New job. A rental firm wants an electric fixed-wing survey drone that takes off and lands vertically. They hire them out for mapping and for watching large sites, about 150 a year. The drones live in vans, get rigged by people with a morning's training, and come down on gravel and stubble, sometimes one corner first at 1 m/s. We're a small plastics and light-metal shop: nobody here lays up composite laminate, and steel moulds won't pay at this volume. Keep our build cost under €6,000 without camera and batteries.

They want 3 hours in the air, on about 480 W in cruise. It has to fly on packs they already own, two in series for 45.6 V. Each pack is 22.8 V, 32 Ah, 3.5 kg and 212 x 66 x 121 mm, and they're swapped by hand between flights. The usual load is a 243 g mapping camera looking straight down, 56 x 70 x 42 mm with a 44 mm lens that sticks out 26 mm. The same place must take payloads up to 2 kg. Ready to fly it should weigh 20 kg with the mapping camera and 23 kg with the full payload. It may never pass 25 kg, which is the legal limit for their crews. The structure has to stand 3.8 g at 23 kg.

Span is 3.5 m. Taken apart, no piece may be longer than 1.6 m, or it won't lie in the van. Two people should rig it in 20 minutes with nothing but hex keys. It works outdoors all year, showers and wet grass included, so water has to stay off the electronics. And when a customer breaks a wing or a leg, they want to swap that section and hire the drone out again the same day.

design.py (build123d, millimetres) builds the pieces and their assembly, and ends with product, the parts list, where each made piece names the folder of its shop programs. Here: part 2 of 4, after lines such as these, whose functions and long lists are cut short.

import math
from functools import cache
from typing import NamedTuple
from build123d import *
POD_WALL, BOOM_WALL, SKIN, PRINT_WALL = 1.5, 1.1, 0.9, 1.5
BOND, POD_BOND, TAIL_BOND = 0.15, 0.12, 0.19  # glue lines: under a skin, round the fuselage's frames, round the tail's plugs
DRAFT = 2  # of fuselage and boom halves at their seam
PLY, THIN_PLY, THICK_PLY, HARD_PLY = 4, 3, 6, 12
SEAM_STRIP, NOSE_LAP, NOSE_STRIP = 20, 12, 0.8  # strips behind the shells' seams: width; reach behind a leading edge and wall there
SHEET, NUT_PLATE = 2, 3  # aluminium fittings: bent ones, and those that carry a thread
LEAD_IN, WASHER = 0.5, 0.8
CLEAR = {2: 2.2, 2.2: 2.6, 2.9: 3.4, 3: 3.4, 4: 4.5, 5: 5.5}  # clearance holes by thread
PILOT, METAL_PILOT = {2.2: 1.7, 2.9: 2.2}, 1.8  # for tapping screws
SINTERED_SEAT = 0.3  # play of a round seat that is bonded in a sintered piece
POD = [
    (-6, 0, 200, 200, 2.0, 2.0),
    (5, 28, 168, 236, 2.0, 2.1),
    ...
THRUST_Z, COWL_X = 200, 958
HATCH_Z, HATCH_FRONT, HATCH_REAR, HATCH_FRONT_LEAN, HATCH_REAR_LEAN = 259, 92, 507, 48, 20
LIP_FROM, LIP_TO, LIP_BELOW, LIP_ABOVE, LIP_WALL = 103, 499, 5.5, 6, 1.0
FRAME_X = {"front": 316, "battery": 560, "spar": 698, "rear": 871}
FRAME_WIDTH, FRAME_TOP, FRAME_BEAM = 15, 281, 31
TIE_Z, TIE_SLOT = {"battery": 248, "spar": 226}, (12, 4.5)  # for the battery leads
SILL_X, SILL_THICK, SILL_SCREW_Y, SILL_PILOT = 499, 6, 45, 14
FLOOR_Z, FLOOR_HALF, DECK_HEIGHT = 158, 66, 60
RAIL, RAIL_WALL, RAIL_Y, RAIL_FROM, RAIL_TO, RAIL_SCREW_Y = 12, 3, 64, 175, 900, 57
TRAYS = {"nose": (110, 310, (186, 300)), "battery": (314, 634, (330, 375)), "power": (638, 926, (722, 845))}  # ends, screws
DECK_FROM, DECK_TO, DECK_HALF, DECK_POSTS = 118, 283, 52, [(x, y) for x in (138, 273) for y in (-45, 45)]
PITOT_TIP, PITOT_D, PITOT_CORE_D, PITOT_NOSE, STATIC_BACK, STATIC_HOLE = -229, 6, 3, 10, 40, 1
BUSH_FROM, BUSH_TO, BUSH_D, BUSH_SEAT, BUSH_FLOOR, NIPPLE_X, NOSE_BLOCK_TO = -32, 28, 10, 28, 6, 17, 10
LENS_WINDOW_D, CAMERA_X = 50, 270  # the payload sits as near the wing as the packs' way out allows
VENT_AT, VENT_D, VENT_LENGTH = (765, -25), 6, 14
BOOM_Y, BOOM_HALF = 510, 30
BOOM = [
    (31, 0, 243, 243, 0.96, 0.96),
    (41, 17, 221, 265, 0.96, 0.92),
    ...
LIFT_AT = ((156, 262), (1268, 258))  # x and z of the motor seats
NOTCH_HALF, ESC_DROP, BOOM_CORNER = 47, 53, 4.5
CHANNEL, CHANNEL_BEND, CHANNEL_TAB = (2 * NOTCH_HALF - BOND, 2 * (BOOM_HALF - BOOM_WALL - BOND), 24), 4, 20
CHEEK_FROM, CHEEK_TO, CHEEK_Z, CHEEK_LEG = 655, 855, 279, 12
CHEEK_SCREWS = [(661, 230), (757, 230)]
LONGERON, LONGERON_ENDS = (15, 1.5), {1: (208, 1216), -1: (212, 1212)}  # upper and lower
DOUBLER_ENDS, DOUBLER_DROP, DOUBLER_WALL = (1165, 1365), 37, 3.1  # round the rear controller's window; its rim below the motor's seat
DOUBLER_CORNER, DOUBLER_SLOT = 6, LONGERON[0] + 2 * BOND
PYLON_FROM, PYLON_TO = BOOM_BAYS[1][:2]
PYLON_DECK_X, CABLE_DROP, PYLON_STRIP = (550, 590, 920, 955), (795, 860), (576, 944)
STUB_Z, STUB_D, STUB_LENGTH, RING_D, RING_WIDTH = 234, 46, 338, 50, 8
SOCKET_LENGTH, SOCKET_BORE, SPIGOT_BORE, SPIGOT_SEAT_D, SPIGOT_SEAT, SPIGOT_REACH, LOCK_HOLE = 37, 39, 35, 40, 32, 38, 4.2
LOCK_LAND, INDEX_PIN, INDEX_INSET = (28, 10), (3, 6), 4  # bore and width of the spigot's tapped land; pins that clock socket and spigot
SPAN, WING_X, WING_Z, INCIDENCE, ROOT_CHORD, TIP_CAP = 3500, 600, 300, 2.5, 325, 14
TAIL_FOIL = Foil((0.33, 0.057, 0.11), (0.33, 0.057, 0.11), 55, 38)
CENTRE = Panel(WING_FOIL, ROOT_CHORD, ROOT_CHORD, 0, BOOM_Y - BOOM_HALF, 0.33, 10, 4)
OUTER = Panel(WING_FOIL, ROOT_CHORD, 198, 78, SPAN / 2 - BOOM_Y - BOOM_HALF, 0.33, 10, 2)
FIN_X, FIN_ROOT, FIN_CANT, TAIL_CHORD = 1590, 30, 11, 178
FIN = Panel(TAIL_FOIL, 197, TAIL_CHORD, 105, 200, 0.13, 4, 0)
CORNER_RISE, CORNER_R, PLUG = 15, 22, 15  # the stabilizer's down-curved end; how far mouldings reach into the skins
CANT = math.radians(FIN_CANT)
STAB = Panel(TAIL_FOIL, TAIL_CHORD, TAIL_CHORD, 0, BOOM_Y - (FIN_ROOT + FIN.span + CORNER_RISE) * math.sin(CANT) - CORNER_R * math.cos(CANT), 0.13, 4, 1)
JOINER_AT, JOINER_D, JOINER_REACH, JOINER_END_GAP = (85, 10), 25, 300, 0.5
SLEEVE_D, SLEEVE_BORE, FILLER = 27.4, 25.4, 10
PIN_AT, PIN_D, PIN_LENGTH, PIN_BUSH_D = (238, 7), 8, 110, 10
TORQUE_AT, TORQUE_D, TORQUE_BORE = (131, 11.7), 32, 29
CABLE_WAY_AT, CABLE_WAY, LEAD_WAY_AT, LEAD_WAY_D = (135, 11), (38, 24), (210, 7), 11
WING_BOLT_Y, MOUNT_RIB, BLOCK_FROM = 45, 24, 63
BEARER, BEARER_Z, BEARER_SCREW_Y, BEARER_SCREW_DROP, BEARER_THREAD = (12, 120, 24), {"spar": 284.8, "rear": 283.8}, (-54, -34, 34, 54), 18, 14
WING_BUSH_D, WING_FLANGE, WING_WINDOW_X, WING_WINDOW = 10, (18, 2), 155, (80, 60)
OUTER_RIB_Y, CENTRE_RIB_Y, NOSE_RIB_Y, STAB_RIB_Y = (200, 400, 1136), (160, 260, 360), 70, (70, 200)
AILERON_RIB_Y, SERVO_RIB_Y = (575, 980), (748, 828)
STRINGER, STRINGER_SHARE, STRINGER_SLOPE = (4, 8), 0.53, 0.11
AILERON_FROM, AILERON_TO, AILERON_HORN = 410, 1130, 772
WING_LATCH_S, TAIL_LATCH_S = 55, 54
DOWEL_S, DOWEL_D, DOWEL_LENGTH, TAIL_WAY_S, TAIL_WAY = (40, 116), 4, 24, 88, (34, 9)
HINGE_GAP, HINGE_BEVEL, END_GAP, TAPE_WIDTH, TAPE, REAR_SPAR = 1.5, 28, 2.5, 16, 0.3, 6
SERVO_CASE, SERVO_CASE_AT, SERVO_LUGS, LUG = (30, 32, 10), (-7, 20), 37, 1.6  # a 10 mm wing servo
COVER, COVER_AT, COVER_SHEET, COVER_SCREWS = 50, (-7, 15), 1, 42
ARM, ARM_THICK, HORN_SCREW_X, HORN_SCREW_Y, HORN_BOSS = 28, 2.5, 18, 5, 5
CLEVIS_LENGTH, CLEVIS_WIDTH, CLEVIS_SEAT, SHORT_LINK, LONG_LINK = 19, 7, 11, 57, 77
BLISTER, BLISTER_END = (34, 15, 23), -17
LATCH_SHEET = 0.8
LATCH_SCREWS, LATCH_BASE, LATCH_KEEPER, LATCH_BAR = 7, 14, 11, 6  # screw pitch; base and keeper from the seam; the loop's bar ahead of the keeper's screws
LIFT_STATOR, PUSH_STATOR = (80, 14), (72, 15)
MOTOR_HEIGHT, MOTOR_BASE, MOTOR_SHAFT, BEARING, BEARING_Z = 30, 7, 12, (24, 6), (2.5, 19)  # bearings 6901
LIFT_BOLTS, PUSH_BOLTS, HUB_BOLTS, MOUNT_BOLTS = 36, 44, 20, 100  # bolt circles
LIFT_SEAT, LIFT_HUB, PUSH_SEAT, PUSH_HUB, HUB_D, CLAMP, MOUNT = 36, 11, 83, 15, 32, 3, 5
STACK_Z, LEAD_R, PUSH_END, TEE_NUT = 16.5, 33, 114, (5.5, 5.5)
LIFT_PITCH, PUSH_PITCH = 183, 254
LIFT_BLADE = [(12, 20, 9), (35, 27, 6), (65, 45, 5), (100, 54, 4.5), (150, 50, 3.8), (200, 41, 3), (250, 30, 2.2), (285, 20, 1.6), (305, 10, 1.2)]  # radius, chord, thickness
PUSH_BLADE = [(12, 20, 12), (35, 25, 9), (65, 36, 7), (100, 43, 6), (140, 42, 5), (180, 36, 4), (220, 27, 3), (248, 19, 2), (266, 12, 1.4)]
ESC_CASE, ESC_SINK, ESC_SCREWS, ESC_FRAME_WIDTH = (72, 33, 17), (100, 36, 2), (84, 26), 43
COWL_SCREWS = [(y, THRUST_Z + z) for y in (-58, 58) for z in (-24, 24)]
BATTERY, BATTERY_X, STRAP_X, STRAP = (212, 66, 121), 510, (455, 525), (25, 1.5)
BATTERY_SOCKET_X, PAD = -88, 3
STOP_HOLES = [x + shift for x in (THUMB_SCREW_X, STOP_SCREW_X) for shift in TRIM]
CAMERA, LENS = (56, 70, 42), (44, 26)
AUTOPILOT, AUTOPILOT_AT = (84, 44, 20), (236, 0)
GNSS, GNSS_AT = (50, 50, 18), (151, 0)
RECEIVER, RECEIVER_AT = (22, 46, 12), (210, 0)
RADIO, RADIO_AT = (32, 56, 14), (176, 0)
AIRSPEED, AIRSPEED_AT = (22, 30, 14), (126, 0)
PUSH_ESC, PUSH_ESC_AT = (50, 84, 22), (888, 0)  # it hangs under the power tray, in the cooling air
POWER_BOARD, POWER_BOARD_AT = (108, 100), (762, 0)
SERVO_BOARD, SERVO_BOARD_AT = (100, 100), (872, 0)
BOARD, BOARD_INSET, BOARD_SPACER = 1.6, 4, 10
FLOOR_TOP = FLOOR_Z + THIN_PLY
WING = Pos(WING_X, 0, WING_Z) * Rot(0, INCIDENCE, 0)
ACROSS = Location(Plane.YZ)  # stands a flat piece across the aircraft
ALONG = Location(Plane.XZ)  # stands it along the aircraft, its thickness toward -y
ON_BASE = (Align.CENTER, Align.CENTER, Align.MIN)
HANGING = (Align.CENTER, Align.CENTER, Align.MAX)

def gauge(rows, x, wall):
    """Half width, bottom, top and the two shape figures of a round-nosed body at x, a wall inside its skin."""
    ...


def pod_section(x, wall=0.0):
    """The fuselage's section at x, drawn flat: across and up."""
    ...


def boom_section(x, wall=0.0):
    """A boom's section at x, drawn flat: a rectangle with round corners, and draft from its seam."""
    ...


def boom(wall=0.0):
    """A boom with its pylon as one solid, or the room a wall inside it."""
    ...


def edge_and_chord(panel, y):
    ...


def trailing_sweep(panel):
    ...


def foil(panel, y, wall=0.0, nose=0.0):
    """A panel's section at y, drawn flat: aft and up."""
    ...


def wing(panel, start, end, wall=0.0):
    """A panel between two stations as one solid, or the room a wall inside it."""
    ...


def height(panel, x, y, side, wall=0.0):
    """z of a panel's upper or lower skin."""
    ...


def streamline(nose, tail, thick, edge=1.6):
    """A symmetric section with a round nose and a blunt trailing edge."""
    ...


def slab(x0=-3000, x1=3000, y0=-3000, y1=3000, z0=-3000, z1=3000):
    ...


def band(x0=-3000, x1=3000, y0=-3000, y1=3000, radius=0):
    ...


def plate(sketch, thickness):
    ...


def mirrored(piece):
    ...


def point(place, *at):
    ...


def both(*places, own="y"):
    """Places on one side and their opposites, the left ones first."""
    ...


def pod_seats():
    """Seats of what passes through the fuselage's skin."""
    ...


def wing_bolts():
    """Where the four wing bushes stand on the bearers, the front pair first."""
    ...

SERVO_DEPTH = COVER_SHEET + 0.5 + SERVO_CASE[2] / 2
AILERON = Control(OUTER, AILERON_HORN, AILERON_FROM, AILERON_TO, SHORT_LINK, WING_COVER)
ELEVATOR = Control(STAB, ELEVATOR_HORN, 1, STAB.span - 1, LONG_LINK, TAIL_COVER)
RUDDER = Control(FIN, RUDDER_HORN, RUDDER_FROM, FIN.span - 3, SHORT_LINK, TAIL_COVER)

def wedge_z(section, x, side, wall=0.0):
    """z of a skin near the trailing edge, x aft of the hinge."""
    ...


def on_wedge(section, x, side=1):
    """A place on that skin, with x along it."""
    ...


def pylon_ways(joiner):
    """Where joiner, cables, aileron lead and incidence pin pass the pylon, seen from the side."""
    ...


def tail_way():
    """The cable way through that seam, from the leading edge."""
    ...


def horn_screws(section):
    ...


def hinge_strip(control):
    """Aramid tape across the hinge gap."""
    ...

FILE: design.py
@cache
def make_aileron_hinge():
    return hinge_strip(AILERON)


@cache
def make_elevator_hinge():
    return hinge_strip(ELEVATOR)


@cache
def make_rudder_hinge():
    return hinge_strip(RUDDER)


def propeller(rows, pitch, hub, bore, hand):
    """Two twisted blades that pull toward +z; hand 1 turns anticlockwise about z."""
    sections = []
    for radius, chord, thick in rows:
        angle = min(math.degrees(math.atan(pitch / (2 * math.pi * radius))), 0.5 * radius)
        outline = Rot(0, 0, -angle) * streamline(-0.4 * chord, 0.6 * chord, thick, 0.6)
        sections.append(Location(Plane((radius, 0, hub / 2), (0, -hand, 0), (-hand, 0, 0))) * outline)
    with BuildPart() as prop:
        Cylinder(HUB_D / 2, hub, align=ON_BASE)
        with PolarLocations(0, 2):
            add(Solid.make_loft(sections))
        with Locations((0, 0, hub), (0, 0, -5)):
            Cylinder(HUB_D / 2 + 1, 5, align=ON_BASE, mode=Mode.SUBTRACT)
        Hole(bore / 2)
    return prop.part


def lift_propeller(hand):
    with BuildPart() as prop:
        add(propeller(LIFT_BLADE, LIFT_PITCH, LIFT_HUB, 10, hand))
        with PolarLocations(HUB_BOLTS / 2, 4, 45):
            Hole(1.6)
    return prop.part


@cache
def make_lift_propeller_ccw():
    return lift_propeller(1)


@cache
def make_lift_propeller_cw():
    return lift_propeller(-1)


def make_pusher_propeller():
    return propeller(PUSH_BLADE, PUSH_PITCH, PUSH_HUB, 8.1, -1)


# ======== Fuselage structure

def frame_outline(x, top):
    """The fuselage's inside up to a height, notched for the keel strip and the tray rails; drawn across and up."""
    with BuildSketch() as outline:
        add(pod_section(x, POD_WALL + POD_BOND) & band(y1=top))
        add(band(-SEAM_STRIP / 2 - 0.3, SEAM_STRIP / 2 + 0.3, y1=gauge(POD, x, POD_WALL + BOND + LIP_WALL)[1] + 0.6), mode=Mode.SUBTRACT)
        with Locations(*[(s * (RAIL_Y - RAIL / 2), FLOOR_Z) for s in (-1, 1)]):
            Rectangle(RAIL + 0.2, 2 * RAIL + 0.2, mode=Mode.SUBTRACT)
    return outline.sketch


def frame_inside(name):
    """How far a frame's inner edge lies from the middle where the battery leads are tied to it."""
    return max(p.X for e in pod_section(FRAME_X[name], POD_WALL + FRAME_WIDTH).edges() for p in e.find_intersection_points(Axis((0, TIE_Z[name], 0), (1, 0, 0))))


def frame(name):
    """A ring frame with a sill for the trays; the two that carry the wing are thicker, and have a beam for its bearers."""
    x, beam = FRAME_X[name], name in BEARER_Z
    top, thickness = {"front": HATCH_Z - LIP_BELOW - 3, "battery": 400}.get(name, FRAME_TOP), THICK_PLY if beam else PLY
    with BuildSketch() as ring:
        add(frame_outline(x + thickness * (name != "front"), top))
        add(pod_section(x, POD_WALL + FRAME_WIDTH) & band(y0=FLOOR_Z, y1=top - FRAME_BEAM * beam), mode=Mode.SUBTRACT)
        if name == "battery":
            add(band(-FLOOR_HALF - 3, FLOOR_HALF + 3, FLOOR_Z + 20, FLOOR_TOP + BATTERY[2] + 4, 5), mode=Mode.SUBTRACT)
        if name == "rear":
            with Locations((0, FLOOR_Z)):
                RectangleRounded(PUSH_ESC[1] + 4, 2 * PUSH_ESC[2] + 8, 4, mode=Mode.SUBTRACT)
        if name in TIE_Z:
            with Locations(*[(s * (frame_inside(name) + FRAME_WIDTH / 2), TIE_Z[name]) for s in (-1, 1)]):
                SlotOverall(*TIE_SLOT, rotation=90, mode=Mode.SUBTRACT)
        if beam:
            with Locations(*[(y, BEARER_Z[name] - BEARER_SCREW_DROP) for y in BEARER_SCREW_Y]):
                Circle(CLEAR[4] / 2, mode=Mode.SUBTRACT)
    return plate(ring.sketch, thickness)


SILL = Pos(SILL_X - SILL_THICK / 2, 0, 0) * ACROSS


def make_battery_sill():
    """Props the rails under the packs; two screws through the belly locate it."""
    with BuildPart() as sill:
        extrude(frame_outline(SILL_X, FLOOR_Z), SILL_THICK, dir=(0, 0, 1))
        with Locations(*[SILL.inverse() * p for p in both(pod_seats()["sill"])]):
            Cylinder(PILOT[2.9] / 2, SILL_PILOT, align=HANGING, mode=Mode.SUBTRACT)
    return sill.part


def make_front_frame():
    return frame("front")


def make_battery_frame():
    return frame("battery")


def make_spar_frame():
    return frame("spar")


def make_rear_frame():
    return frame("rear")


def make_firewall():
    with BuildSketch() as wall:
        add(pod_section(COWL_X, POD_WALL + POD_BOND))
        with Locations((0, THRUST_Z)):
            Circle(LEAD_R + 6, mode=Mode.SUBTRACT)
            with PolarLocations(MOUNT_BOLTS / 2, 4, 45):
                Circle(TEE_NUT[0] / 2, mode=Mode.SUBTRACT)
        with Locations(*COWL_SCREWS):
            Circle(PILOT[2.9] / 2, mode=Mode.SUBTRACT)
    return plate(wall.sketch, THICK_PLY)


@cache
def make_wing_bearer():
    """Bonded and screwed to a frame by its face at z = 0; the wing bolts go into its edge."""
    thick, length, high = BEARER
    with BuildPart() as bearer:
        with BuildSketch():
            RectangleRounded(length, high, 4)
            SlotOverall(2 * BEARER_SCREW_Y[2] - 12, high - 9, mode=Mode.SUBTRACT)
            with Locations(*[(y, high / 2 - BEARER_SCREW_DROP) for y in BEARER_SCREW_Y]):
                Circle(2, mode=Mode.SUBTRACT)
        extrude(amount=-thick)
        with Locations(*[Pos(s * WING_BOLT_Y, high / 2, -thick / 2) * Rot(-90, 0, 0) for s in (-1, 1)]):
            CounterBoreHole(2.1, 2.5, BEARER_THREAD)
    return bearer.part


def rail_holes():
    return [x - RAIL_FROM for *_, screws in TRAYS.values() for x in screws] + [x - RAIL_FROM for x in STOP_HOLES]


def angle(length, holes, diameter):
    """Aluminium angle along x with its corner on the axis, drilled through the leg that lies on z = 0."""
    with BuildPart() as bar:
        with BuildSketch(Plane.YZ):
            Rectangle(RAIL, RAIL_WALL, align=Align.MIN)
            Rectangle(RAIL_WALL, RAIL, align=Align.MIN)
        extrude(amount=length)
        with Locations(*[(x, RAIL_Y - RAIL_SCREW_Y) for x in holes]):
            Hole(diameter / 2)
    return bar.part


def make_tray_rail_right():
    return angle(RAIL_TO - RAIL_FROM, rail_holes(), 3)


def make_tray_rail_left():
    return angle(RAIL_TO - RAIL_FROM, [RAIL_TO - RAIL_FROM - x for x in rail_holes()], 3)


def make_battery_stop():
    return angle(2 * RAIL_Y, (RAIL_Y - RAIL_SCREW_Y, RAIL_Y + RAIL_SCREW_Y), CLEAR[3])


def make_battery_pad():
    return plate(band(-RAIL_Y, RAIL_Y, 0, RAIL), PAD)


def unit_screws(size):
    """Two tapped holes under a boxed unit, along its longer side."""
    reach = max(size[:2]) / 2 - 6
    return [(s * reach, 0) if size[0] >= size[1] else (0, s * reach) for s in (-1, 1)]


def board_screws(size):
    return [(a * (size[0] / 2 - BOARD_INSET), b * (size[1] / 2 - BOARD_INSET)) for a in (-1, 1) for b in (-1, 1)]


def shifted(points, by):
    return [(x + by[0], y + by[1]) for x, y in points]


NOSE_SCREWS = [p for size, at in ((AIRSPEED, AIRSPEED_AT), (CAMERA, (CAMERA_X, 0)), (RADIO, RADIO_AT), (RECEIVER, RECEIVER_AT)) for p in shifted(unit_screws(size), at)]
DECK_SCREWS = [p for size, at in ((GNSS, GNSS_AT), (AUTOPILOT, AUTOPILOT_AT)) for p in shifted(unit_screws(size), at)]
BOARD_POSTS = [p for size, at in ((POWER_BOARD, POWER_BOARD_AT), (SERVO_BOARD, SERVO_BOARD_AT)) for p in shifted(board_screws(size), at)]
PUSH_ESC_SCREWS = shifted(unit_screws(PUSH_ESC), PUSH_ESC_AT)


def tray_screws(name):
    return [(x, s * RAIL_SCREW_Y) for x in TRAYS[name][2] for s in (-1, 1)]


def stop_holes(name):
    start, end, _ = TRAYS[name]
    return [(x, s * RAIL_SCREW_Y) for x in STOP_HOLES if start < x < end for s in (-1, 1)]


def tray(start, end, half, screws, windows):
    with BuildSketch() as floor:
        add(band(start, end, -half, half, 9))
        with Locations(*screws):
            Circle(CLEAR[3] / 2, mode=Mode.SUBTRACT)
        for x, y, diameter in windows:
            with Locations((x, y)):
                Circle(diameter / 2, mode=Mode.SUBTRACT)
    return plate(floor.sketch, THIN_PLY)


def make_nose_tray():
    return tray(*TRAYS["nose"][:2], FLOOR_HALF, tray_screws("nose") + NOSE_SCREWS + DECK_POSTS, [(CAMERA_X, 0, LENS[0] + 2)])


def make_battery_tray():
    windows = [(BATTERY_X + 60 * k, s * 26, 34) for k in (-2, -1, 0, 1) for s in (-1, 1)]
    return tray(*TRAYS["battery"][:2], FLOOR_HALF, tray_screws("battery") + stop_holes("battery"), windows)


def make_power_tray():
    """It has no windows, and so keeps spray from the air inlets off the boards."""
    return tray(*TRAYS["power"][:2], FLOOR_HALF, tray_screws("power") + stop_holes("power") + BOARD_POSTS + PUSH_ESC_SCREWS, [])


def make_avionics_deck():
    return tray(DECK_FROM, DECK_TO, DECK_HALF, DECK_SCREWS + DECK_POSTS, [])


def make_nose_block():
    start = POD[0][0] + 4
    with BuildPart() as block:
        loft([Pos(x, 0, 0) * ACROSS * pod_section(x, POD_WALL + 1.5 * POD_BOND) for x in (start + (NOSE_BLOCK_TO - start) * (k * k + 4 * k) / 32 for k in range(5))])
        with Locations(Pos(0, 0, THRUST_Z) * Rot(0, 90, 0)):
            Hole((BUSH_D + SINTERED_SEAT) / 2)
    return block.part


# ======== Turned pieces and tubes

def turned(profile):
    """A profile of radius and z, turned about z."""
    with BuildPart() as part:
        with BuildSketch(Plane.XZ):
            Polygon(*profile, align=None)
        revolve(axis=Axis.Z)
    return part.part


def tube(outside, bore, length):
    with BuildPart() as part:
        Cylinder(outside / 2, length, align=ON_BASE)
        Hole(bore / 2)
    return part.part


class Collar(NamedTuple):
    """A bored piece with a flange on z = 0 and a shank above it, which has a lead-in."""
    flange: float
    flange_length: float
    shank: float
    length: float
    bore: float

    @property
    def outline(self):
        """From the shank's end to the flange's face."""
        return [(self.shank / 2 - LEAD_IN, self.length), (self.shank / 2, self.length - LEAD_IN), (self.shank / 2, self.flange_length), (self.flange / 2, self.flange_length), (self.flange / 2, 0)]


def collar(sizes):
    return turned(sizes.outline + [(sizes.bore / 2, 0), (sizes.bore / 2, sizes.length)])


# A wing bush's flange lies on top of the wing's hard point, and its shank stands on the bearer.
FRONT_BUSH, REAR_BUSH = (Collar(*WING_FLANGE, WING_BUSH_D - 0.1, length, 5.3) for length in (43, 16))
TAIL_SOCKET = Collar(RING_D, RING_WIDTH, STUB_D - 2 * (BOOM_WALL + BOND), RING_WIDTH + SOCKET_LENGTH, SOCKET_BORE)
TAIL_SPIGOT = Collar(SPIGOT_SEAT_D, SPIGOT_SEAT, SOCKET_BORE - 0.12, SPIGOT_SEAT + SPIGOT_REACH, SPIGOT_BORE)
LOCK_Z = SPIGOT_SEAT + RING_WIDTH / 2
PROP_WASHER = Collar(HUB_D - 2, 2.5, 18, 5, 8.2)


@cache
def make_front_wing_bush():
    return collar(FRONT_BUSH)


@cache
def make_rear_wing_bush():
    return collar(REAR_BUSH)


def make_propeller_washer():
    return collar(PROP_WASHER)


def cross_drilled(piece, z, diameter, count=1):
    with BuildPart() as part:
        add(piece)
        with Locations(*[Rot(0, 0, 360 * k / count) * Pos(0, 0, z) * Rot(0, 90, 0) for k in range(count)]):
            Cylinder(diameter / 2, 40, align=ON_BASE, mode=Mode.SUBTRACT)
    return part.part


@cache
def make_tail_socket():
    return cross_drilled(cross_drilled(collar(TAIL_SOCKET), RING_WIDTH / 2, LOCK_HOLE), TAIL_SOCKET.length - INDEX_INSET, INDEX_PIN[0] + 0.1)


@cache
def make_tail_spigot():
    """Bonded and pinned into the tail cone; the lock screw goes into its land and draws it tight against the socket's wall"""
    bore, width = LOCK_LAND
    inside = [(SPIGOT_BORE, 0), (SPIGOT_BORE, LOCK_Z - width / 2), (bore, LOCK_Z - width / 2), (bore, LOCK_Z + width / 2), (SPIGOT_BORE, LOCK_Z + width / 2), (SPIGOT_BORE, TAIL_SPIGOT.length)]
    spigot = turned(TAIL_SPIGOT.outline + [(d / 2, z) for d, z in inside])
    return cross_drilled(cross_drilled(spigot, LOCK_Z, 4), INDEX_INSET, INDEX_PIN[0] + 0.1)


PITOT_BUSH_OUTLINE = [(PITOT_D / 2 + 1, BUSH_TO - BUSH_FROM), (BUSH_D / 2, BUSH_TO - BUSH_FROM - 4), (BUSH_D / 2, 0)]
PITOT_NOSE_OUTLINE = [(PITOT_CORE_D / 2 + 0.5, PITOT_NOSE), (PITOT_D / 2, PITOT_NOSE - 6), (PITOT_D / 2, 0)]
PITOT_TUBE = (PITOT_D, PITOT_D - 1.6, BUSH_FROM + BUSH_SEAT - PITOT_TIP - PITOT_NOSE)
PITOT_CORE = (PITOT_CORE_D, PITOT_CORE_D - 1, BUSH_TO + 12 - PITOT_TIP)
NIPPLE = (PITOT_CORE_D, PITOT_CORE_D - 1, 14)
VENT = (VENT_D, VENT_D - 1.6, VENT_LENGTH)
SLEEVE = (SLEEVE_D, SLEEVE_BORE, JOINER_REACH)
PYLON_SLEEVE = (SLEEVE_D, SLEEVE_BORE, CHANNEL[1])
TORQUE_TUBE = (TORQUE_D, TORQUE_BORE, CENTRE.span - WING_BOLT_Y + MOUNT_RIB // 2)


def make_pitot_bush():
    """Carries the probe, which points along +z. Static pressure reaches the nipple round the core."""
    length, core, chamber, seat_r = BUSH_TO - BUSH_FROM, PITOT_CORE_D / 2 + 0.05, PITOT_D / 2 - 0.5, PITOT_D / 2 + 0.05
    inside = [(core, 0), (core, BUSH_FLOOR - 0.35), (chamber, BUSH_FLOOR), (chamber, length - BUSH_SEAT), (seat_r, length - BUSH_SEAT), (seat_r, length)]
    return cross_drilled(turned(PITOT_BUSH_OUTLINE + inside), BUSH_TO - NIPPLE_X, 2 * core)


def make_pitot_nose():
    return turned(PITOT_NOSE_OUTLINE + [(PITOT_CORE_D / 2 + 0.05, 0), (PITOT_CORE_D / 2 + 0.05, PITOT_NOSE)])


def make_pitot_tube():
    return cross_drilled(tube(*PITOT_TUBE), PITOT_TUBE[2] - STATIC_BACK, STATIC_HOLE, 4)


def make_pitot_core():
    return tube(*PITOT_CORE)


def make_static_nipple():
    return tube(*NIPPLE)


def make_drain_tube():
    return tube(*VENT)


@cache
def make_joiner_sleeve():
    return tube(*SLEEVE)


@cache
def make_pylon_sleeve():
    return tube(*PYLON_SLEEVE)


@cache
def make_torque_tube():
    """Takes a boom's pitching moment from the root rib to the mount rib, and is the duct for its cables"""
    return tube(*TORQUE_TUBE)


@cache
def make_pin_bush():
    return tube(PIN_BUSH_D, PIN_D + 0.1, HARD_PLY)


@cache
def make_wing_joiner():
    return tube(JOINER_D, JOINER_D - 3, 2 * (JOINER_REACH + BOOM_HALF - JOINER_END_GAP))


def pin(diameter, length, edge=0.5):
    with BuildPart() as part:
        Cylinder(diameter / 2, length, align=ON_BASE)
        chamfer(part.edges().filter_by(GeomType.CIRCLE), edge)
    return part.part


@cache
def make_incidence_pin():
    return pin(PIN_D, PIN_LENGTH, 1)


@cache
def make_stabilizer_dowel():
    return pin(DOWEL_D, DOWEL_LENGTH)


@cache
def make_index_pin():
    return pin(*INDEX_PIN, 0.3)


# ======== Spars and ribs, sized for 3.8 g at 23 kg

def spar_x(panel, y):
    edge, chord = edge_and_chord(panel, y)
    return edge + panel.spar * chord


def spar_lean(panel):
    return math.atan2(spar_x(panel, panel.span) - spar_x(panel, 0), panel.span)


SPARS = {CENTRE: (HARD_PLY + 0.1 - CENTRE.span, CENTRE.span - HARD_PLY - 0.1), OUTER: (THICK_PLY + 0.2, OUTER.span - TIP_CAP - PLUG - 1),
         FIN: (PLUG + 1.2, FIN.span - PLY - 2), STAB: (PLUG + 0.5 - STAB.span, STAB.span - PLUG - 0.5)}


def spar_edge(panel, side, depth=0.0):
    """The ends of a line along a spar, a depth inside its upper or lower edge: along the span and up."""
    slant = 1 / math.cos(spar_lean(panel))
    lowest = lambda y: min((height(panel, spar_x(panel, y) + s * slant * panel.web / 2, y, side, SKIN + BOND) for s in (-1, 1)), key=abs)
    return [Vector(y * slant, lowest(y) - side * depth) for y in SPARS[panel]]


def spar(panel):
    """A web that fills the height between the caps."""
    with BuildSketch() as web:
        Polygon(*spar_edge(panel, -1, panel.cap), *spar_edge(panel, 1, panel.cap)[::-1], align=None)
    return plate(web.sketch, panel.web)


def cap_length(panel):
    return math.floor(SPARS[panel][1] - SPARS[panel][0])


def spar_cap(panel):
    with BuildPart() as cap:
        Box(cap_length(panel), panel.cap, panel.web)
    return cap.part


def cap_places(panel):
    """The middles of a spar's lower and upper cap."""
    edges = [spar_edge(panel, side, panel.cap / 2) for side in (-1, 1)]
    return [spar_place(panel) * Pos((a + b) / 2) * Rot(0, 0, math.degrees(math.atan2(b.Y - a.Y, b.X - a.X))) for a, b in edges]


def spar_place(panel):
    return Pos(spar_x(panel, 0), 0, 0) * Rot(0, 0, -math.degrees(spar_lean(panel))) * ACROSS


def make_centre_spar():
    return spar(CENTRE)


@cache
def make_wing_spar():
    return spar(OUTER)


@cache
def make_fin_spar():
    return spar(FIN)


def make_stabilizer_spar():
    return spar(STAB)


@cache
def make_centre_spar_cap():
    return spar_cap(CENTRE)


@cache
def make_wing_spar_cap():
    return spar_cap(OUTER)


@cache
def make_stabilizer_spar_cap():
    return spar_cap(STAB)


STRINGERS = {CENTRE: (WING_BOLT_Y + MOUNT_RIB / 2 + 0.5, CENTRE.span - HARD_PLY - 0.5), OUTER: (THICK_PLY + 0.5, AILERON_RIB_Y[1] + PLY)}


def stringer_top(panel, y):
    """The middle of a stringer's bevelled edge at y."""
    ends = []
    for station in STRINGERS[panel]:
        edge, chord = edge_and_chord(panel, station)
        x = edge + STRINGER_SHARE * chord
        ends.append(Vector(x, station, height(panel, x, station, 1, SKIN + BOND)))
    return ends[0] + (ends[1] - ends[0]) * ((y - ends[0].Y) / (ends[1].Y - ends[0].Y))


def stringer_place(panel):
    start, end = (stringer_top(panel, y) for y in STRINGERS[panel])
    aft = (end - start).cross(Vector(0, 0, 1))
    return Location(Plane((start + end) / 2, aft, aft.cross(end - start)))


STRINGER_SECTION = [(s * STRINGER[0] / 2, -STRINGER[1]) for s in (-1, 1)] + [(s * STRINGER[0] / 2, -s * STRINGER_SLOPE * STRINGER[0] / 2) for s in (1, -1)]


def stringer(panel):
    """Lies in the ribs' notches and halves the upper skin's free width behind the spar."""
    start, end = STRINGERS[panel]
    with BuildPart() as strip:
        with BuildSketch(Plane.XZ):
            Polygon(*STRINGER_SECTION, align=None)
        extrude(amount=(end - start) / 2, both=True)
    return strip.part


@cache
def make_centre_stringer():
    return stringer(CENTRE)


@cache
def make_wing_stringer():
    return stringer(OUTER)


def rib_wall(panel):
    """A square-edged rib clears a swept skin by a little more than the glue line."""
    return SKIN + BOND + 0.15 * (panel is FIN)


def rib_outline(panel, y, start=None, end=None):
    edge, chord = edge_and_chord(panel, y)
    return foil(panel, y, rib_wall(panel)) & band(start or edge + (8 if panel is FIN else 3), end or edge + chord - 16)


SLEEVE_SEAT, TORQUE_SEAT, PIN_SEAT, LEAD_WAY = (JOINER_AT, SLEEVE_D + 0.2), (TORQUE_AT, TORQUE_D + 0.2), (PIN_AT, PIN_BUSH_D + 0.1), (LEAD_WAY_AT, LEAD_WAY_D)
ROUTER_R = 3.2  # inside corners of routed ribs


def rib_plate(outline, thickness, holes=(), cuts=()):
    with BuildSketch() as rib:
        add(outline)
        for at, diameter in holes:
            with Locations(at):
                Circle(diameter / 2, mode=Mode.SUBTRACT)
        for cut in cuts:
            add(cut, mode=Mode.SUBTRACT)
    return plate(rib.sketch, thickness)


def lightening(x, z, length, high):
    with BuildSketch() as slot:
        with Locations((x, z)):
            SlotOverall(length, high)
    return slot.sketch


@cache
def make_root_rib():
    """Closes an outer wing at the pylon."""
    return rib_plate(rib_outline(OUTER, THICK_PLY / 2), THICK_PLY, [SLEEVE_SEAT, PIN_SEAT, LEAD_WAY], [lightening(40, 7, 32, 16), lightening(150, 11, 40, 16)])


@cache
def make_centre_root_rib():
    """Holds a boom in pitch: solid from the incidence pin to the torque tube. The notch clears the latch's backing."""
    notch = band(WING_LATCH_S - 5.5, WING_LATCH_S + 5.5, height(CENTRE, WING_LATCH_S, 0, 1) - 7, 60, ROUTER_R)
    return rib_plate(rib_outline(CENTRE, 0), HARD_PLY, [SLEEVE_SEAT, TORQUE_SEAT, PIN_SEAT], [notch, lightening(35, 6, 32, 14)])


def ahead_of_spar(panel, y, start):
    return rib_outline(panel, y, start, spar_x(panel, y) - panel.web / 2 - 0.1)


def nose_rib(panel, y):
    edge, chord = edge_and_chord(panel, y)
    return rib_plate(ahead_of_spar(panel, y, edge + NOSE_LAP + 0.5), PLY, cuts=[lightening(edge + 0.14 * chord, 0.025 * chord, 0.1 * chord, 0.05 * chord)])


def sleeve_rib(panel, y):
    """A block on the spar's web, which takes the joiner's force at one end of its sleeve."""
    return rib_plate(rib_outline(panel, y, BLOCK_FROM, spar_x(panel, y - HARD_PLY / 2) - panel.web / 2 - 0.05), HARD_PLY, [SLEEVE_SEAT])


def rear_rib(panel, y):
    edge, chord = edge_and_chord(panel, y)
    top, half = stringer_top(panel, y), STRINGER[0] / 2 + BOND
    cuts = [band(top.X - half, top.X + half, top.Z - STRINGER[1] - BOND)] if y < STRINGERS[panel][1] else []
    if panel is CENTRE:
        end, holes, cuts = None, [TORQUE_SEAT], cuts + [lightening(208, 9, 50, 12)]
    else:
        end = edge + chord - (panel.foil.flap + HINGE_GAP / 2 + REAR_SPAR) / math.cos(trailing_sweep(panel)) - BOND if AILERON_FROM < y < AILERON_TO else None
        holes = [((edge + 0.43 * chord, 0.035 * chord), 0.06 * chord)] + [LEAD_WAY] * (y < AILERON_HORN)
    return rib_plate(rib_outline(panel, y, spar_x(panel, y) + panel.web / 2 + 0.1, end), PLY, holes, cuts)


SLEEVE_RIB_Y, STOP_RIB_Y = JOINER_REACH - 30, JOINER_REACH + PLY / 2  # from the pylon


def sleeve_filler(panel):
    """Bedded in epoxy between a joiner's sleeve and the spar's web; drawn aft, and away from the pylon."""
    ends, sleeve = ((2 * HARD_PLY if panel is CENTRE else THICK_PLY) + 0.2, SLEEVE_RIB_Y - HARD_PLY / 2 - 0.1), JOINER_AT[0] + SLEEVE_D / 2
    with BuildSketch() as filler:
        Polygon(*[(spar_x(panel, y) - panel.web / 2 - 0.05, y) for y in ends], *[(sleeve, y) for y in ends[::-1]], align=None)
    return plate(filler.sketch, FILLER)

@cache
def make_centre_sleeve_filler():
    return sleeve_filler(CENTRE)


@cache
def make_wing_sleeve_filler():
    return sleeve_filler(OUTER)


@cache
def make_centre_sleeve_rib():
    return sleeve_rib(CENTRE, 0)


@cache
def make_centre_nose_rib():
    return nose_rib(CENTRE, 0)


@cache
def make_centre_rear_rib():
    return rear_rib(CENTRE, 0)


@cache
def make_wing_sleeve_rib():
    return sleeve_rib(OUTER, SLEEVE_RIB_Y)


@cache
def make_wing_stop_rib():
    return nose_rib(OUTER, STOP_RIB_Y)


@cache
def make_wing_nose_rib():
    return nose_rib(OUTER, AILERON_HORN)


@cache
def make_wing_inner_rib():
    return rear_rib(OUTER, OUTER_RIB_Y[0])


@cache
def make_wing_middle_rib():
    return rear_rib(OUTER, OUTER_RIB_Y[1])


@cache
def make_wing_outer_rib():
    return rear_rib(OUTER, OUTER_RIB_Y[2])


@cache
def make_inner_bay_rib():
    return rear_rib(OUTER, AILERON_RIB_Y[0])


@cache
def make_outer_bay_rib():
    return rear_rib(OUTER, AILERON_RIB_Y[1])


@cache
def make_inner_servo_rib():
    return rear_rib(OUTER, SERVO_RIB_Y[0])


@cache
def make_outer_servo_rib():
    return rear_rib(OUTER, SERVO_RIB_Y[1])


@cache
def make_stabilizer_rib():
    with BuildSketch() as rib:
        add(foil(STAB, 0, SKIN + TAIL_BOND) & band(spar_x(STAB, 0) + STAB.web / 2 + 0.1, TAIL_CHORD - TAIL_FOIL.flap - HINGE_GAP / 2 - REAR_SPAR - 0.1))
    return plate(rib.sketch, PLY)


@cache
def make_fin_top_rib():
    with BuildSketch() as rib:
        add(rib_outline(FIN, FIN.span - PLY / 2, end=FIN.sweep + DOWEL_S[1] + 9))
        add(Pos(FIN.sweep, 0) * tail_way(), mode=Mode.SUBTRACT)
        with Locations(*[(FIN.sweep + s, 0) for s in DOWEL_S]):
            SlotCenterToCenter(PLY * math.tan(CANT) + 0.1, DOWEL_D + 0.2, rotation=90, mode=Mode.SUBTRACT)
    return plate(rib.sketch, PLY)


def bush_seat(k):
    """Where the flange of a front (0) or rear (1) wing bush bears, in the frame of its hard point."""
    bush = (FRONT_BUSH, REAR_BUSH)[k]
    return (WING * Pos(0, WING_BOLT_Y + MOUNT_RIB / 2, 0) * ALONG).inverse() * wing_bolts()[2 * k + 1] * Pos(0, 0, bush.length - bush.flange_length)


def hard_point_blank(k):
    """The block ahead of the spar (0) or the solid rib behind it (1), with a level step for the flange."""
    at = bush_seat(k).position
    step = Pos(at.X, at.Y) * Rot(0, 0, INCIDENCE) * band(-WING_FLANGE[0] / 2 - ROUTER_R, 40, 0, 40, ROUTER_R)
    if k == 0:
        return rib_plate(ahead_of_spar(CENTRE, 0, BLOCK_FROM), MOUNT_RIB, cuts=[step])
    return rib_plate(rib_outline(CENTRE, 0, spar_x(CENTRE, 0) + CENTRE.web / 2 + 0.1, at.X + WING_FLANGE[0] - 3), MOUNT_RIB, [TORQUE_SEAT], [step])


def hard_point(k):
    with BuildPart() as block:
        add(hard_point_blank(k))
        with Locations(bush_seat(k)):
            Hole(WING_BUSH_D / 2)
    return block.part


@cache
def make_mount_block():
    return hard_point(0)


@cache
def make_mount_rib():
    return hard_point(1)


def rear_spar_section(section):
    x0, x1 = -HINGE_GAP / 2 - REAR_SPAR, -HINGE_GAP / 2
    return [(x, wedge_z(section, x, side, SKIN + BOND)) for x, side in ((x0, -1), (x1, -1), (x1, 1), (x0, 1))]


REAR_SPARS = {AILERON: (AILERON.ends[0] - 5, AILERON.ends[1] + 3), ELEVATOR: (ELEVATOR.along(PLUG + 0.5 - STAB.span), ELEVATOR.along(STAB.span - PLUG - 0.5)), RUDDER: (RUDDER.along(PLUG + 1), RUDDER.along(FIN.span - 4))}


def rear_spar(control):
    """A bevelled strip that closes the skins ahead of a hinge."""
    start, end = REAR_SPARS[control]
    with BuildPart() as strip:
        with BuildSketch(Plane.XZ):
            Polygon(*rear_spar_section(control.panel.foil), align=None)
        extrude(amount=(end - start) / 2, both=True)
    return strip.part


@cache
def make_wing_rear_spar():
    return rear_spar(AILERON)


def make_stabilizer_rear_spar():
    return rear_spar(ELEVATOR)


@cache
def make_fin_rear_spar():
    return rear_spar(RUDDER)


# ======== Boom structure

@cache
def make_boom_former():
    """Closes a motor's notch, and steps in for a doubler; the origin is at the height of the motor's seat, where the motor plate's tab bears."""
    x, z = LIFT_AT[0]
    with BuildSketch() as former:
        add(Pos(0, -z) * boom_section(x, BOOM_WALL + BOND) & band(y0=BOND - DOUBLER_DROP))
        add(Pos(0, -z) * boom_section(x, BOOM_WALL + DOUBLER_WALL + 2 * BOND) & band(y0=-ESC_DROP))
        add(band(-18, 18, 4 - ESC_DROP, -8, 6), mode=Mode.SUBTRACT)
        add(band(-CHANNEL_TAB / 2 - BOND, CHANNEL_TAB / 2 + BOND, -10, 0.05), mode=Mode.SUBTRACT)
    return plate(former.sketch, PLY)


@cache
def make_pylon_cheek():
    """The boom's fitting, bonded behind the pylon's side: it holds the joiner's sleeve and the incidence pin"""
    top = [(x, gauge(BOOM, x, 4)[2]) for x in range(CHEEK_FROM, CHEEK_TO + 1, 25)]
    with BuildSketch() as cheek:
        with BuildLine():
            Spline(*top)
            Polyline(top[-1], (CHEEK_TO, CHEEK_Z), (CHEEK_FROM, CHEEK_Z), top[0])
        make_face()
        for x, z in CHEEK_SCREWS:
            add(band(x - CHEEK_LEG / 2, x + CHEEK_LEG / 2, z - 5, CHEEK_Z + 5, 3))
        with Locations(*CHEEK_SCREWS):
            Circle(METAL_PILOT / 2, mode=Mode.SUBTRACT)
        add([*pylon_ways(SLEEVE_D + 0.2), lightening(780, 297, 28, 18)], mode=Mode.SUBTRACT)
    return plate(cheek.sketch, SHEET)


def behind_seam(x, side, width):
    """x and z of a flat strip that lies with its edges on a boom's top (1) or bottom (-1)."""
    return x, gauge(BOOM, x, BOOM_WALL + width / 2 * math.tan(math.radians(DRAFT)) + (BOND if side > 0 else 0.05))[1 + (side > 0)]


def longeron(side):
    """A carbon strip that laps a boom's seam from motor to motor and takes its bending; the upper one runs straight through the pylon"""
    (width, thick), (start, end) = LONGERON, LONGERON_ENDS[side]
    stations = (PYLON_FROM, PYLON_TO) if side > 0 else range(PYLON_FROM, PYLON_TO + 1, 20)
    line = [behind_seam(x, side, width) for x in (start, *stations, end)]
    with BuildPart() as strip:
        with BuildSketch(Plane.XZ):
            Polygon(*(line + [(x, z - side * thick) for x, z in line[::-1]])[::-side], align=None)
        extrude(amount=width / 2, both=True)
    return strip.part


@cache
def make_upper_longeron():
    return longeron(1)


@cache
def make_lower_longeron():
    return longeron(-1)


DOUBLER_WINDOW = (NOTCH_HALF + PLY + DOUBLER_CORNER, (ESC_CASE[1] + 1) / 2)  # half its length and width


def doubler_window():
    """The controller's way through a doubler, seen from below."""
    reach, half = DOUBLER_WINDOW
    return band(-reach, reach, -half, half, DOUBLER_CORNER)


@cache
def make_boom_doubler():
    """Carries the tail's bending past the rear controller's window to the lower longeron, which lies in its fork"""
    (x, z), reach = LIFT_AT[1], DOUBLER_WINDOW[0]
    with BuildPart() as doubler:
        add(boom(BOOM_WALL + BOND))
        add(slab(*DOUBLER_ENDS, z1=z - DOUBLER_DROP), mode=Mode.INTERSECT)
        add(boom(BOOM_WALL + BOND + DOUBLER_WALL), mode=Mode.SUBTRACT)
        extrude(ALONG * band(x - reach, x + reach, 0, z - ESC_DROP, DOUBLER_CORNER), BOOM_HALF, both=True, mode=Mode.SUBTRACT)
        extrude(Pos(x, 0) * doubler_window(), z, dir=(0, 0, 1), mode=Mode.SUBTRACT)
        add(slab(x1=x, y0=-DOUBLER_SLOT / 2, y1=DOUBLER_SLOT / 2), mode=Mode.SUBTRACT)
    return doubler.part


def pylon_deck_place():
    (x0, z0), (x1, z1) = (behind_seam(x, 1, LONGERON[0]) for x in (PYLON_FROM, PYLON_TO))
    return Pos(x0, 0, z0) * Rot(0, math.degrees(math.atan2(z0 - z1, x1 - x0)), 0) * Pos(-x0, 0, -LONGERON[1] - 0.1 - THIN_PLY)


@cache
def make_pylon_deck():
    """Closes the boom under the pylon and ties the upper longeron to both sides; the cables drop through its notches"""
    half, neck = CHANNEL[1] / 2, SEAM_STRIP / 2
    side = list(zip(PYLON_DECK_X, (neck, half, half, neck)))
    with BuildSketch() as deck:
        Polygon(*[(x, -y) for x, y in side], *side[::-1], align=None)
        for s in (-1, 1):
            add(band(*CABLE_DROP, *sorted((s * neck, s * 2 * half)), 6), mode=Mode.SUBTRACT)
            with Locations(*[(x, s * half) for x, _ in CHEEK_SCREWS]):
                Rectangle(CHEEK_LEG + 2 * BOND, 2 * (SHEET + BOND), mode=Mode.SUBTRACT)
            with Locations(((PYLON_DECK_X[1] + CABLE_DROP[0]) / 2, s * (neck + 7))):
                with GridLocations(48, 0, 4, 1):
                    SlotOverall(30, 12, mode=Mode.SUBTRACT)
    return plate(deck.sketch, THIN_PLY)


def pylon_ridge(beyond=0):
    """The line under the pylon's seam, seen from the side."""
    start, end = PYLON_STRIP
    return [behind_seam(x, 1, SEAM_STRIP) for x in range(start - beyond, end + beyond + 1, 8)]


@cache
def make_pylon_strip():
    """Laps the seam over the pylon"""
    with BuildPart() as strip:
        with BuildSketch(Plane.XZ):
            with BuildLine():
                top = Spline(*pylon_ridge(8))
                under = Spline(*[top @ (k / 96) + (top % (k / 96)).rotate(Axis.Z, -90) * LIP_WALL for k in range(97)])
                Line(top @ 0, under @ 0)
                Line(top @ 1, under @ 1)
            make_face()
        extrude(amount=SEAM_STRIP / 2, both=True)
        add(slab(*PYLON_STRIP), mode=Mode.INTERSECT)
    return strip.part


def motor_plate_holes():
    with BuildSketch() as holes:
        Circle(9)
        with PolarLocations(LIFT_BOLTS / 2, 4, 45):
            Circle(CLEAR[4] / 2)
        with PolarLocations(LEAD_R, 2):
            SlotOverall(26, 12, rotation=90)
    return holes.sketch


@cache
def make_motor_plate():
    """A channel bonded between the boom's sides, its top on z = 0; a tab in each former levels it."""
    length, width, depth = CHANNEL
    with BuildPart() as channel:
        with BuildSketch(Plane.YZ):
            add(band(-width / 2, width / 2, -2 * depth, 0, CHANNEL_BEND + SHEET))
            add(band(SHEET - width / 2, width / 2 - SHEET, -3 * depth, -SHEET, CHANNEL_BEND), mode=Mode.SUBTRACT)
            add(band(y1=-depth), mode=Mode.SUBTRACT)
        extrude(amount=length / 2, both=True)
        Box(length + 2 * PLY, CHANNEL_TAB, SHEET, align=HANGING)
        extrude(motor_plate_holes(), -SHEET, mode=Mode.SUBTRACT)
    return channel.part


@cache
def make_controller_frame():
    """Bonded under the boom; a lift controller is screwed into it from below."""
    with BuildSketch() as ring:
        RectangleRounded(2 * (NOTCH_HALF + PLY), ESC_FRAME_WIDTH, 3)
        RectangleRounded(ESC_CASE[0] + 2, ESC_CASE[1] + 1, 2, mode=Mode.SUBTRACT)
        with GridLocations(*ESC_SCREWS, 2, 2):
            Circle(1.5, mode=Mode.SUBTRACT)
    return plate(ring.sketch, NUT_PLATE)


@cache
def make_latch_backing():
    with BuildSketch() as backing:
        RectangleRounded(LATCH_SCREWS + 7, 7, 2)
        with GridLocations(LATCH_SCREWS, 0, 2, 1):
            Circle(METAL_PILOT / 2, mode=Mode.SUBTRACT)
    return plate(backing.sketch, NUT_PLATE)


@cache
def make_latch():
    """A toggle latch, shut: base, lever and wire loop, which reaches along +x."""
    bar = LATCH_BASE + LATCH_KEEPER - LATCH_BAR
    with BuildPart() as latch:
        extrude(band(-17, 7, -4, 4, 2), LATCH_SHEET)
        with BuildSketch(Plane.XZ):
            Polygon((-8, LATCH_SHEET), (-8, 4), (-10, 5.2), (-17, 4.6), (-20, 5.4), (-20, 4.4), (-17, 3.2), (-16, LATCH_SHEET), align=None)
        extrude(amount=4.6, both=True)
        with BuildSketch(Plane.XY.offset(1.4)):
            add(band(-15, bar + 0.8, -6.6, 6.6, 2.4))
            add(band(-13.4, bar - 0.8, -5, 5, 0.8), mode=Mode.SUBTRACT)
        extrude(amount=1.6)
        with GridLocations(LATCH_SCREWS, 0, 2, 1):
            Hole(CLEAR[2.2] / 2)
    return latch.part


@cache
def make_latch_keeper():
    hook = -LATCH_BAR - 0.8
    with BuildPart() as keeper:
        extrude(band(-3.5, 3.5, -7, 7, 3), LATCH_SHEET)
        with BuildSketch(Plane.XZ):
            Polygon((0, 0), (0, LATCH_SHEET), (hook, LATCH_SHEET), (hook, 4.6), (hook + 2, 4.6), (hook + 2, 5.4), (hook - LATCH_SHEET, 5.4), (hook - LATCH_SHEET, 0), align=None)
        extrude(amount=3, both=True)
        with GridLocations(0, LATCH_SCREWS, 1, 2):
            Hole(CLEAR[2.2] / 2)
    return keeper.part


# ======== Servos and linkages

SERVO_SCREWS = [(SERVO_CASE_AT[0] + s * SERVO_LUGS / 2, SERVO_CASE_AT[1]) for s in (-1, 1)]
COVER_HOLES = shifted([(a * COVER_SCREWS / 2, b * COVER_SCREWS / 2) for a in (-1, 1) for b in (-1, 1)], COVER_AT)
SERVO_SOCKET = (SERVO_CASE_AT[0] + SERVO_CASE[0] / 2, SERVO_CASE_AT[1] + 8, 0)


def servo_frame(control):
    """Bonded behind the window in the skin; servo and cover are screwed to it"""
    seat_z, top = COVER_SHEET - SERVO_DEPTH, 8
    room = (control.frame * control.servo).inverse() * wing(control.panel, 0, control.panel.span, SKIN + BOND)
    with BuildPart() as holder:
        with BuildSketch(Plane.XY.offset(-1)):
            with Locations(COVER_AT):
                RectangleRounded(COVER + 8, COVER + 8, 5)
        extrude(amount=seat_z + 1)
        add(room, mode=Mode.INTERSECT)
        with BuildSketch(Plane.XY.offset(seat_z)):
            with Locations(COVER_AT):
                RectangleRounded(COVER - 0.4, COVER - 0.4, 3)
        extrude(amount=top - seat_z)
        with BuildSketch():
            with Locations(SERVO_CASE_AT):
                Rectangle(SERVO_CASE[0] + 0.6, SERVO_CASE[1] + 0.6)
            add(band(-22, 11, -5, 4))
            add(band(0, 15, SERVO_SOCKET[1] - 4.5, SERVO_SOCKET[1] + 4.5))
        extrude(amount=12, both=True, mode=Mode.SUBTRACT)
        with Locations((*SERVO_CASE_AT, LUG / 2)):
            Box(SERVO_LUGS + 6.6, 8, 12, align=HANGING, mode=Mode.SUBTRACT)
        add(slab(0, 30, SERVO_SOCKET[1] - 4.5, SERVO_SOCKET[1] + 4.5, -3), mode=Mode.SUBTRACT)
        with Locations(*SERVO_SCREWS, *COVER_HOLES):
            Hole(PILOT[2.2] / 2)
    return holder.part


def make_aileron_servo_frame_right():
    return servo_frame(AILERON)


def make_aileron_servo_frame_left():
    return mirrored(make_aileron_servo_frame_right())


def make_elevator_servo_frame_right():
    return servo_frame(ELEVATOR)


def make_elevator_servo_frame_left():
    return mirrored(make_elevator_servo_frame_right())


def make_rudder_servo_frame_left():
    return servo_frame(RUDDER)


def make_rudder_servo_frame_right():
    return mirrored(make_rudder_servo_frame_left())


@cache
def make_servo_cover():
    with BuildSketch() as cover:
        with Locations(COVER_AT):
            RectangleRounded(COVER, COVER, 3)
        RectangleRounded(26, ARM_THICK + 2, 1, mode=Mode.SUBTRACT)
        with Locations(*COVER_HOLES):
            Circle(CLEAR[2.2] / 2, mode=Mode.SUBTRACT)
    return plate(cover.sketch, COVER_SHEET)


@cache
def make_servo_fairing():
    """A blister on the aileron servo's cover, open aft, behind which the arm swings; a driver reaches the screw under it through a hole."""
    length, half, depth = BLISTER
    with BuildPart() as blister:
        for wall, mode in ((0, Mode.ADD), (1.2, Mode.SUBTRACT)):
            for t in map(math.radians, range(10, 91, 10)):
                with BuildSketch(Plane.YZ.offset(BLISTER_END + bool(wall) - (length - wall + bool(wall)) * math.cos(t))):
                    Ellipse((half - wall) * math.sin(t), (depth - wall) * math.sin(t))
            loft(mode=mode)
        with BuildSketch(Plane.XY.offset(-1.2)):
            with Locations((BLISTER_END, 0)):
                Ellipse(length + 1, half + 1)
            add(band(BLISTER_END), mode=Mode.SUBTRACT)
        extrude(amount=2)
        with Locations(*[(x, s * y) for x, y in COVER_HOLES[:1] for s in (-1, 1)]):
            Hole(2.6)
        split(bisect_by=Plane.XY, keep=Keep.BOTTOM)
        add(slab(x1=COVER_AT[0] - COVER / 2, z0=-2 * BOND), mode=Mode.SUBTRACT)
    return blister.part


def spline_section(grow=0.0):
    """The 25-tooth servo spline."""
    return Face(Wire.make_polygon([Vector(2.9 - 0.3 * (k % 2) + grow, 0).rotate(Axis.Z, 90 + 7.2 * k) for k in range(50)]))


@cache
def make_servo_case():
    """The output turns about y; the arm's middle plane is y = 0."""
    with BuildPart() as case:
        with Locations(SERVO_CASE_AT):
            Box(*SERVO_CASE)
            fillet(case.edges().filter_by(Axis.Y), 1.5)
            Box(SERVO_LUGS + 6, 7, LUG)
        with Locations(*SERVO_SCREWS):
            Hole(CLEAR[2.2] / 2)
        with Locations(Rot(-90, 0, 0)):
            Cylinder(3.03, 12, align=ON_BASE, mode=Mode.SUBTRACT)
        with Locations(Pos(SERVO_SOCKET) * Rot(0, 90, 0)):
            Box(5.7, 8.4, 4.7, align=HANGING, mode=Mode.SUBTRACT)  # JST PA socket
    return case.part


@cache
def make_servo_output():
    with BuildPart() as output:
        extrude(ALONG * spline_section(), 3.5, dir=(0, 1, 0))
        with Locations(Pos(0, 3.5, 0) * Rot(-90, 0, 0)):
            Cylinder(3, 8.45, align=ON_BASE)
        with Locations(Rot(-90, 0, 0)):
            Cylinder(1.5, 7, align=ON_BASE, mode=Mode.SUBTRACT)
    return output.part


@cache
def make_servo_arm():
    with BuildPart() as arm:
        with BuildSketch(Plane.XZ):
            Polygon((-4.2, 0), (-2.8, -ARM), (2.8, -ARM), (4.2, 0), align=None)
            with Locations((0, -ARM)):
                Circle(3)
            with Locations(*[(0, 6 * k - ARM) for k in range(3)]):
                Circle(1.03, mode=Mode.SUBTRACT)
        extrude(amount=ARM_THICK / 2, both=True)
        with Locations(Pos(0, -ARM_THICK / 2, 0) * Rot(-90, 0, 0)):
            Cylinder(4.5, 3 + ARM_THICK / 2, align=ON_BASE)
            Hole(1.6)
        extrude(ALONG * spline_section(0.02), 4, dir=(0, 1, 0), mode=Mode.SUBTRACT)
    return arm.part


def horn(control):
    """Two bosses reach through a control surface and take its screws; the eye lies under the hinge, level with the arm's."""
    section, eye = control.panel.foil, control.servo.position.Z - ARM
    base = on_wedge(section, HORN_SCREW_X - 1, -1)
    with BuildPart() as lever:
        with BuildSketch(Plane(base)):
            RectangleRounded(14, 2 * HORN_SCREW_Y + 7, 2.5)
        extrude(amount=-4)
        with BuildSketch(Plane.XZ):
            Polygon((-2.7, eye + 1.3), (2.3, eye - 1.9), *((p.X, p.Z) for p in (point(base, 6, 0, -2), point(base, -6, 0, -2))), align=None)
            with Locations((0, eye)):
                Circle(3.2)
                Circle(CLEAR[2] / 2, mode=Mode.SUBTRACT)
        extrude(amount=ARM_THICK / 2, both=True)
        with Locations(*[p * Pos(0, 0, -SKIN) for p in horn_screws(section)]):
            Cylinder(HORN_BOSS / 2, wedge_z(section, HORN_SCREW_X, 1) - wedge_z(section, HORN_SCREW_X, -1), align=HANGING)
            Hole(PILOT[2.2] / 2)
    return lever.part


@cache
def make_aileron_horn():
    return horn(AILERON)


@cache
def make_tail_horn():
    return horn(ELEVATOR)


@cache
def make_clevis():
    """Its pin lies on y; the rod is screwed in along x."""
    with BuildPart() as clevis:
        with BuildSketch(Plane.XZ):
            with Locations((4, 0)):
                SlotCenterToCenter(8, 5.4)
            Circle(1.05, mode=Mode.SUBTRACT)
        extrude(amount=CLEVIS_WIDTH / 2, both=True)
        with Locations(Pos(8, 0, 0) * Rot(0, 90, 0)):
            Cylinder(2.5, CLEVIS_LENGTH - 8, align=ON_BASE)
        Box(17, ARM_THICK + 0.4, 8, mode=Mode.SUBTRACT)
        with Locations(Pos(CLEVIS_SEAT - 1.5, 0, 0) * Rot(0, 90, 0)):
            Cylinder(1.25, CLEVIS_LENGTH, align=ON_BASE, mode=Mode.SUBTRACT)
    return clevis.part


def pushrod(link):
    with BuildPart() as rod:
        Cylinder(1.25, link - 2 * CLEVIS_SEAT, align=HANGING)
    return rod.part


@cache
def make_short_pushrod():
    return pushrod(SHORT_LINK)


@cache
def make_long_pushrod():
    return pushrod(LONG_LINK)


# ======== Motors: each stands on z = 0 and turns about z

def motor_base(bolts):
    """Foot with four tapped holes, lead outlet and bearing tube."""
    outside, width = BEARING
    with BuildPart() as base:
        with BuildSketch():
            Circle(bolts / 2 + 6)
            add(band(0, LEAD_R + 5, -9, 9, 3))
            with PolarLocations(bolts / 2, 4, 45):
                Circle(2, mode=Mode.SUBTRACT)
        extrude(amount=MOTOR_BASE)
        Cylinder(outside / 2 + 2, BEARING_Z[1] + width, align=ON_BASE)
        Hole(outside / 2 - 1)
        with Locations((0, 0, BEARING_Z[0] + width - 5), (0, 0, BEARING_Z[1] + 5)):
            Cylinder(outside / 2, 10, mode=Mode.SUBTRACT)
    return base.part


def stator(diameter, stack, teeth):
    """Laminations on a spider, with a coil round each tooth."""
    radius = diameter / 2
    with BuildPart() as core:
        with BuildSketch(Plane.XY.offset(STACK_Z)):
            Circle(radius - 11)
            Circle(radius - 14, mode=Mode.SUBTRACT)
            with PolarLocations(0, 3):
                Rectangle(2 * radius - 26, 4)
            Circle(BEARING[0] / 2 + 4)
            Circle(BEARING[0] / 2 + 2, mode=Mode.SUBTRACT)
            with PolarLocations(radius - 6.1, teeth):
                Rectangle(12, 3)
        extrude(amount=stack / 2, both=True)
        with Locations((0, 0, STACK_Z)):
            with PolarLocations(radius - 6, teeth):
                Box(8, 4.8, stack + 2)
    return core.part


def rotor(diameter, stack, magnets, top):
    """Bell with its ring of magnets, on a shaft with a retaining collar; top continues the profile above the cover."""
    ring, shaft, inner = diameter / 2 + 2.3, MOTOR_SHAFT / 2 - 0.02, BEARING_Z[1] + BEARING[1] + 0.05
    profile = [(0, 0.5), (7.5, 0.5), (7.5, BEARING_Z[0] - 0.05), (shaft, BEARING_Z[0] - 0.05), (shaft, inner), (7.5, inner), (7.5, MOTOR_HEIGHT - 3), (ring, MOTOR_HEIGHT - 4),
               (ring, MOTOR_BASE + 1), (ring + 1.3, MOTOR_BASE + 1), (ring + 1.3, MOTOR_HEIGHT - 3), (ring - 2, MOTOR_HEIGHT - 1), *top]
    with BuildPart() as bell:
        add(turned(profile))
        with Locations((0, 0, STACK_Z)):
            with PolarLocations(ring - 0.8, magnets):
                Box(2, 4.4, stack)
        with Locations((0, 0, MOTOR_HEIGHT - 2)):
            with PolarLocations(ring - 14, 6):
                Cylinder(8.5, 6, mode=Mode.SUBTRACT)
    return bell.part


@cache
def make_lift_motor_base():
    return motor_base(LIFT_BOLTS)


@cache
def make_lift_motor_stator():
    return stator(*LIFT_STATOR, 36)


@cache
def make_lift_motor_rotor():
    boss = HUB_D / 2 - 1
    with BuildPart() as bell:
        add(rotor(*LIFT_STATOR, 42, [(boss, MOTOR_HEIGHT), (boss, LIFT_SEAT), (4.97, LIFT_SEAT), (4.97, LIFT_SEAT + 4), (4.2, LIFT_SEAT + 5), (0, LIFT_SEAT + 5)]))
        with Locations((0, 0, LIFT_SEAT)):
            with PolarLocations(HUB_BOLTS / 2, 4, 45):
                Cylinder(1.5, 8, align=HANGING, mode=Mode.SUBTRACT)
    return bell.part


def make_pusher_motor_base():
    return motor_base(PUSH_BOLTS)


def make_pusher_motor_stator():
    return stator(*PUSH_STATOR, 24)


def make_pusher_motor_rotor():
    shaft = [(14, MOTOR_HEIGHT), (8, MOTOR_HEIGHT + 10), (8, PUSH_SEAT - 8), (15, PUSH_SEAT - 4), (15, PUSH_SEAT), (4, PUSH_SEAT), (4, PUSH_END), (0, PUSH_END)]
    return rotor(*PUSH_STATOR, 28, shaft)


@cache
def make_motor_bearing():
    outside, width, bore = BEARING[0] / 2, BEARING[1], MOTOR_SHAFT / 2
    face = [(bore, 0), (bore + 2, 0), (bore + 2, 0.4), (outside - 1.5, 0.4), (outside - 1.5, 0), (outside, 0)]
    return turned(face + [(r, width - z) for r, z in face[::-1]])


def make_pusher_mount():
    """A cross between firewall and motor"""
    with BuildSketch() as cross:
        for turn in (45, 135):
            SlotCenterToCenter(MOUNT_BOLTS, 16, rotation=turn)
        fillet(cross.vertices().sort_by_distance((0, 0, 0))[:4], 14)
        Circle(9, mode=Mode.SUBTRACT)
        for circle in (PUSH_BOLTS, MOUNT_BOLTS):
            with PolarLocations(circle / 2, 4, 45):
                Circle(CLEAR[4] / 2, mode=Mode.SUBTRACT)
    return plate(cross.sketch, MOUNT)


@cache
def make_propeller_clamp():
    with BuildSketch() as clamp:
        Circle(HUB_D / 2 - 1)
        Circle(4, mode=Mode.SUBTRACT)
        with PolarLocations(HUB_BOLTS / 2, 4, 45):
            Circle(CLEAR[3] / 2, mode=Mode.SUBTRACT)
    return plate(clamp.sketch, CLAMP)
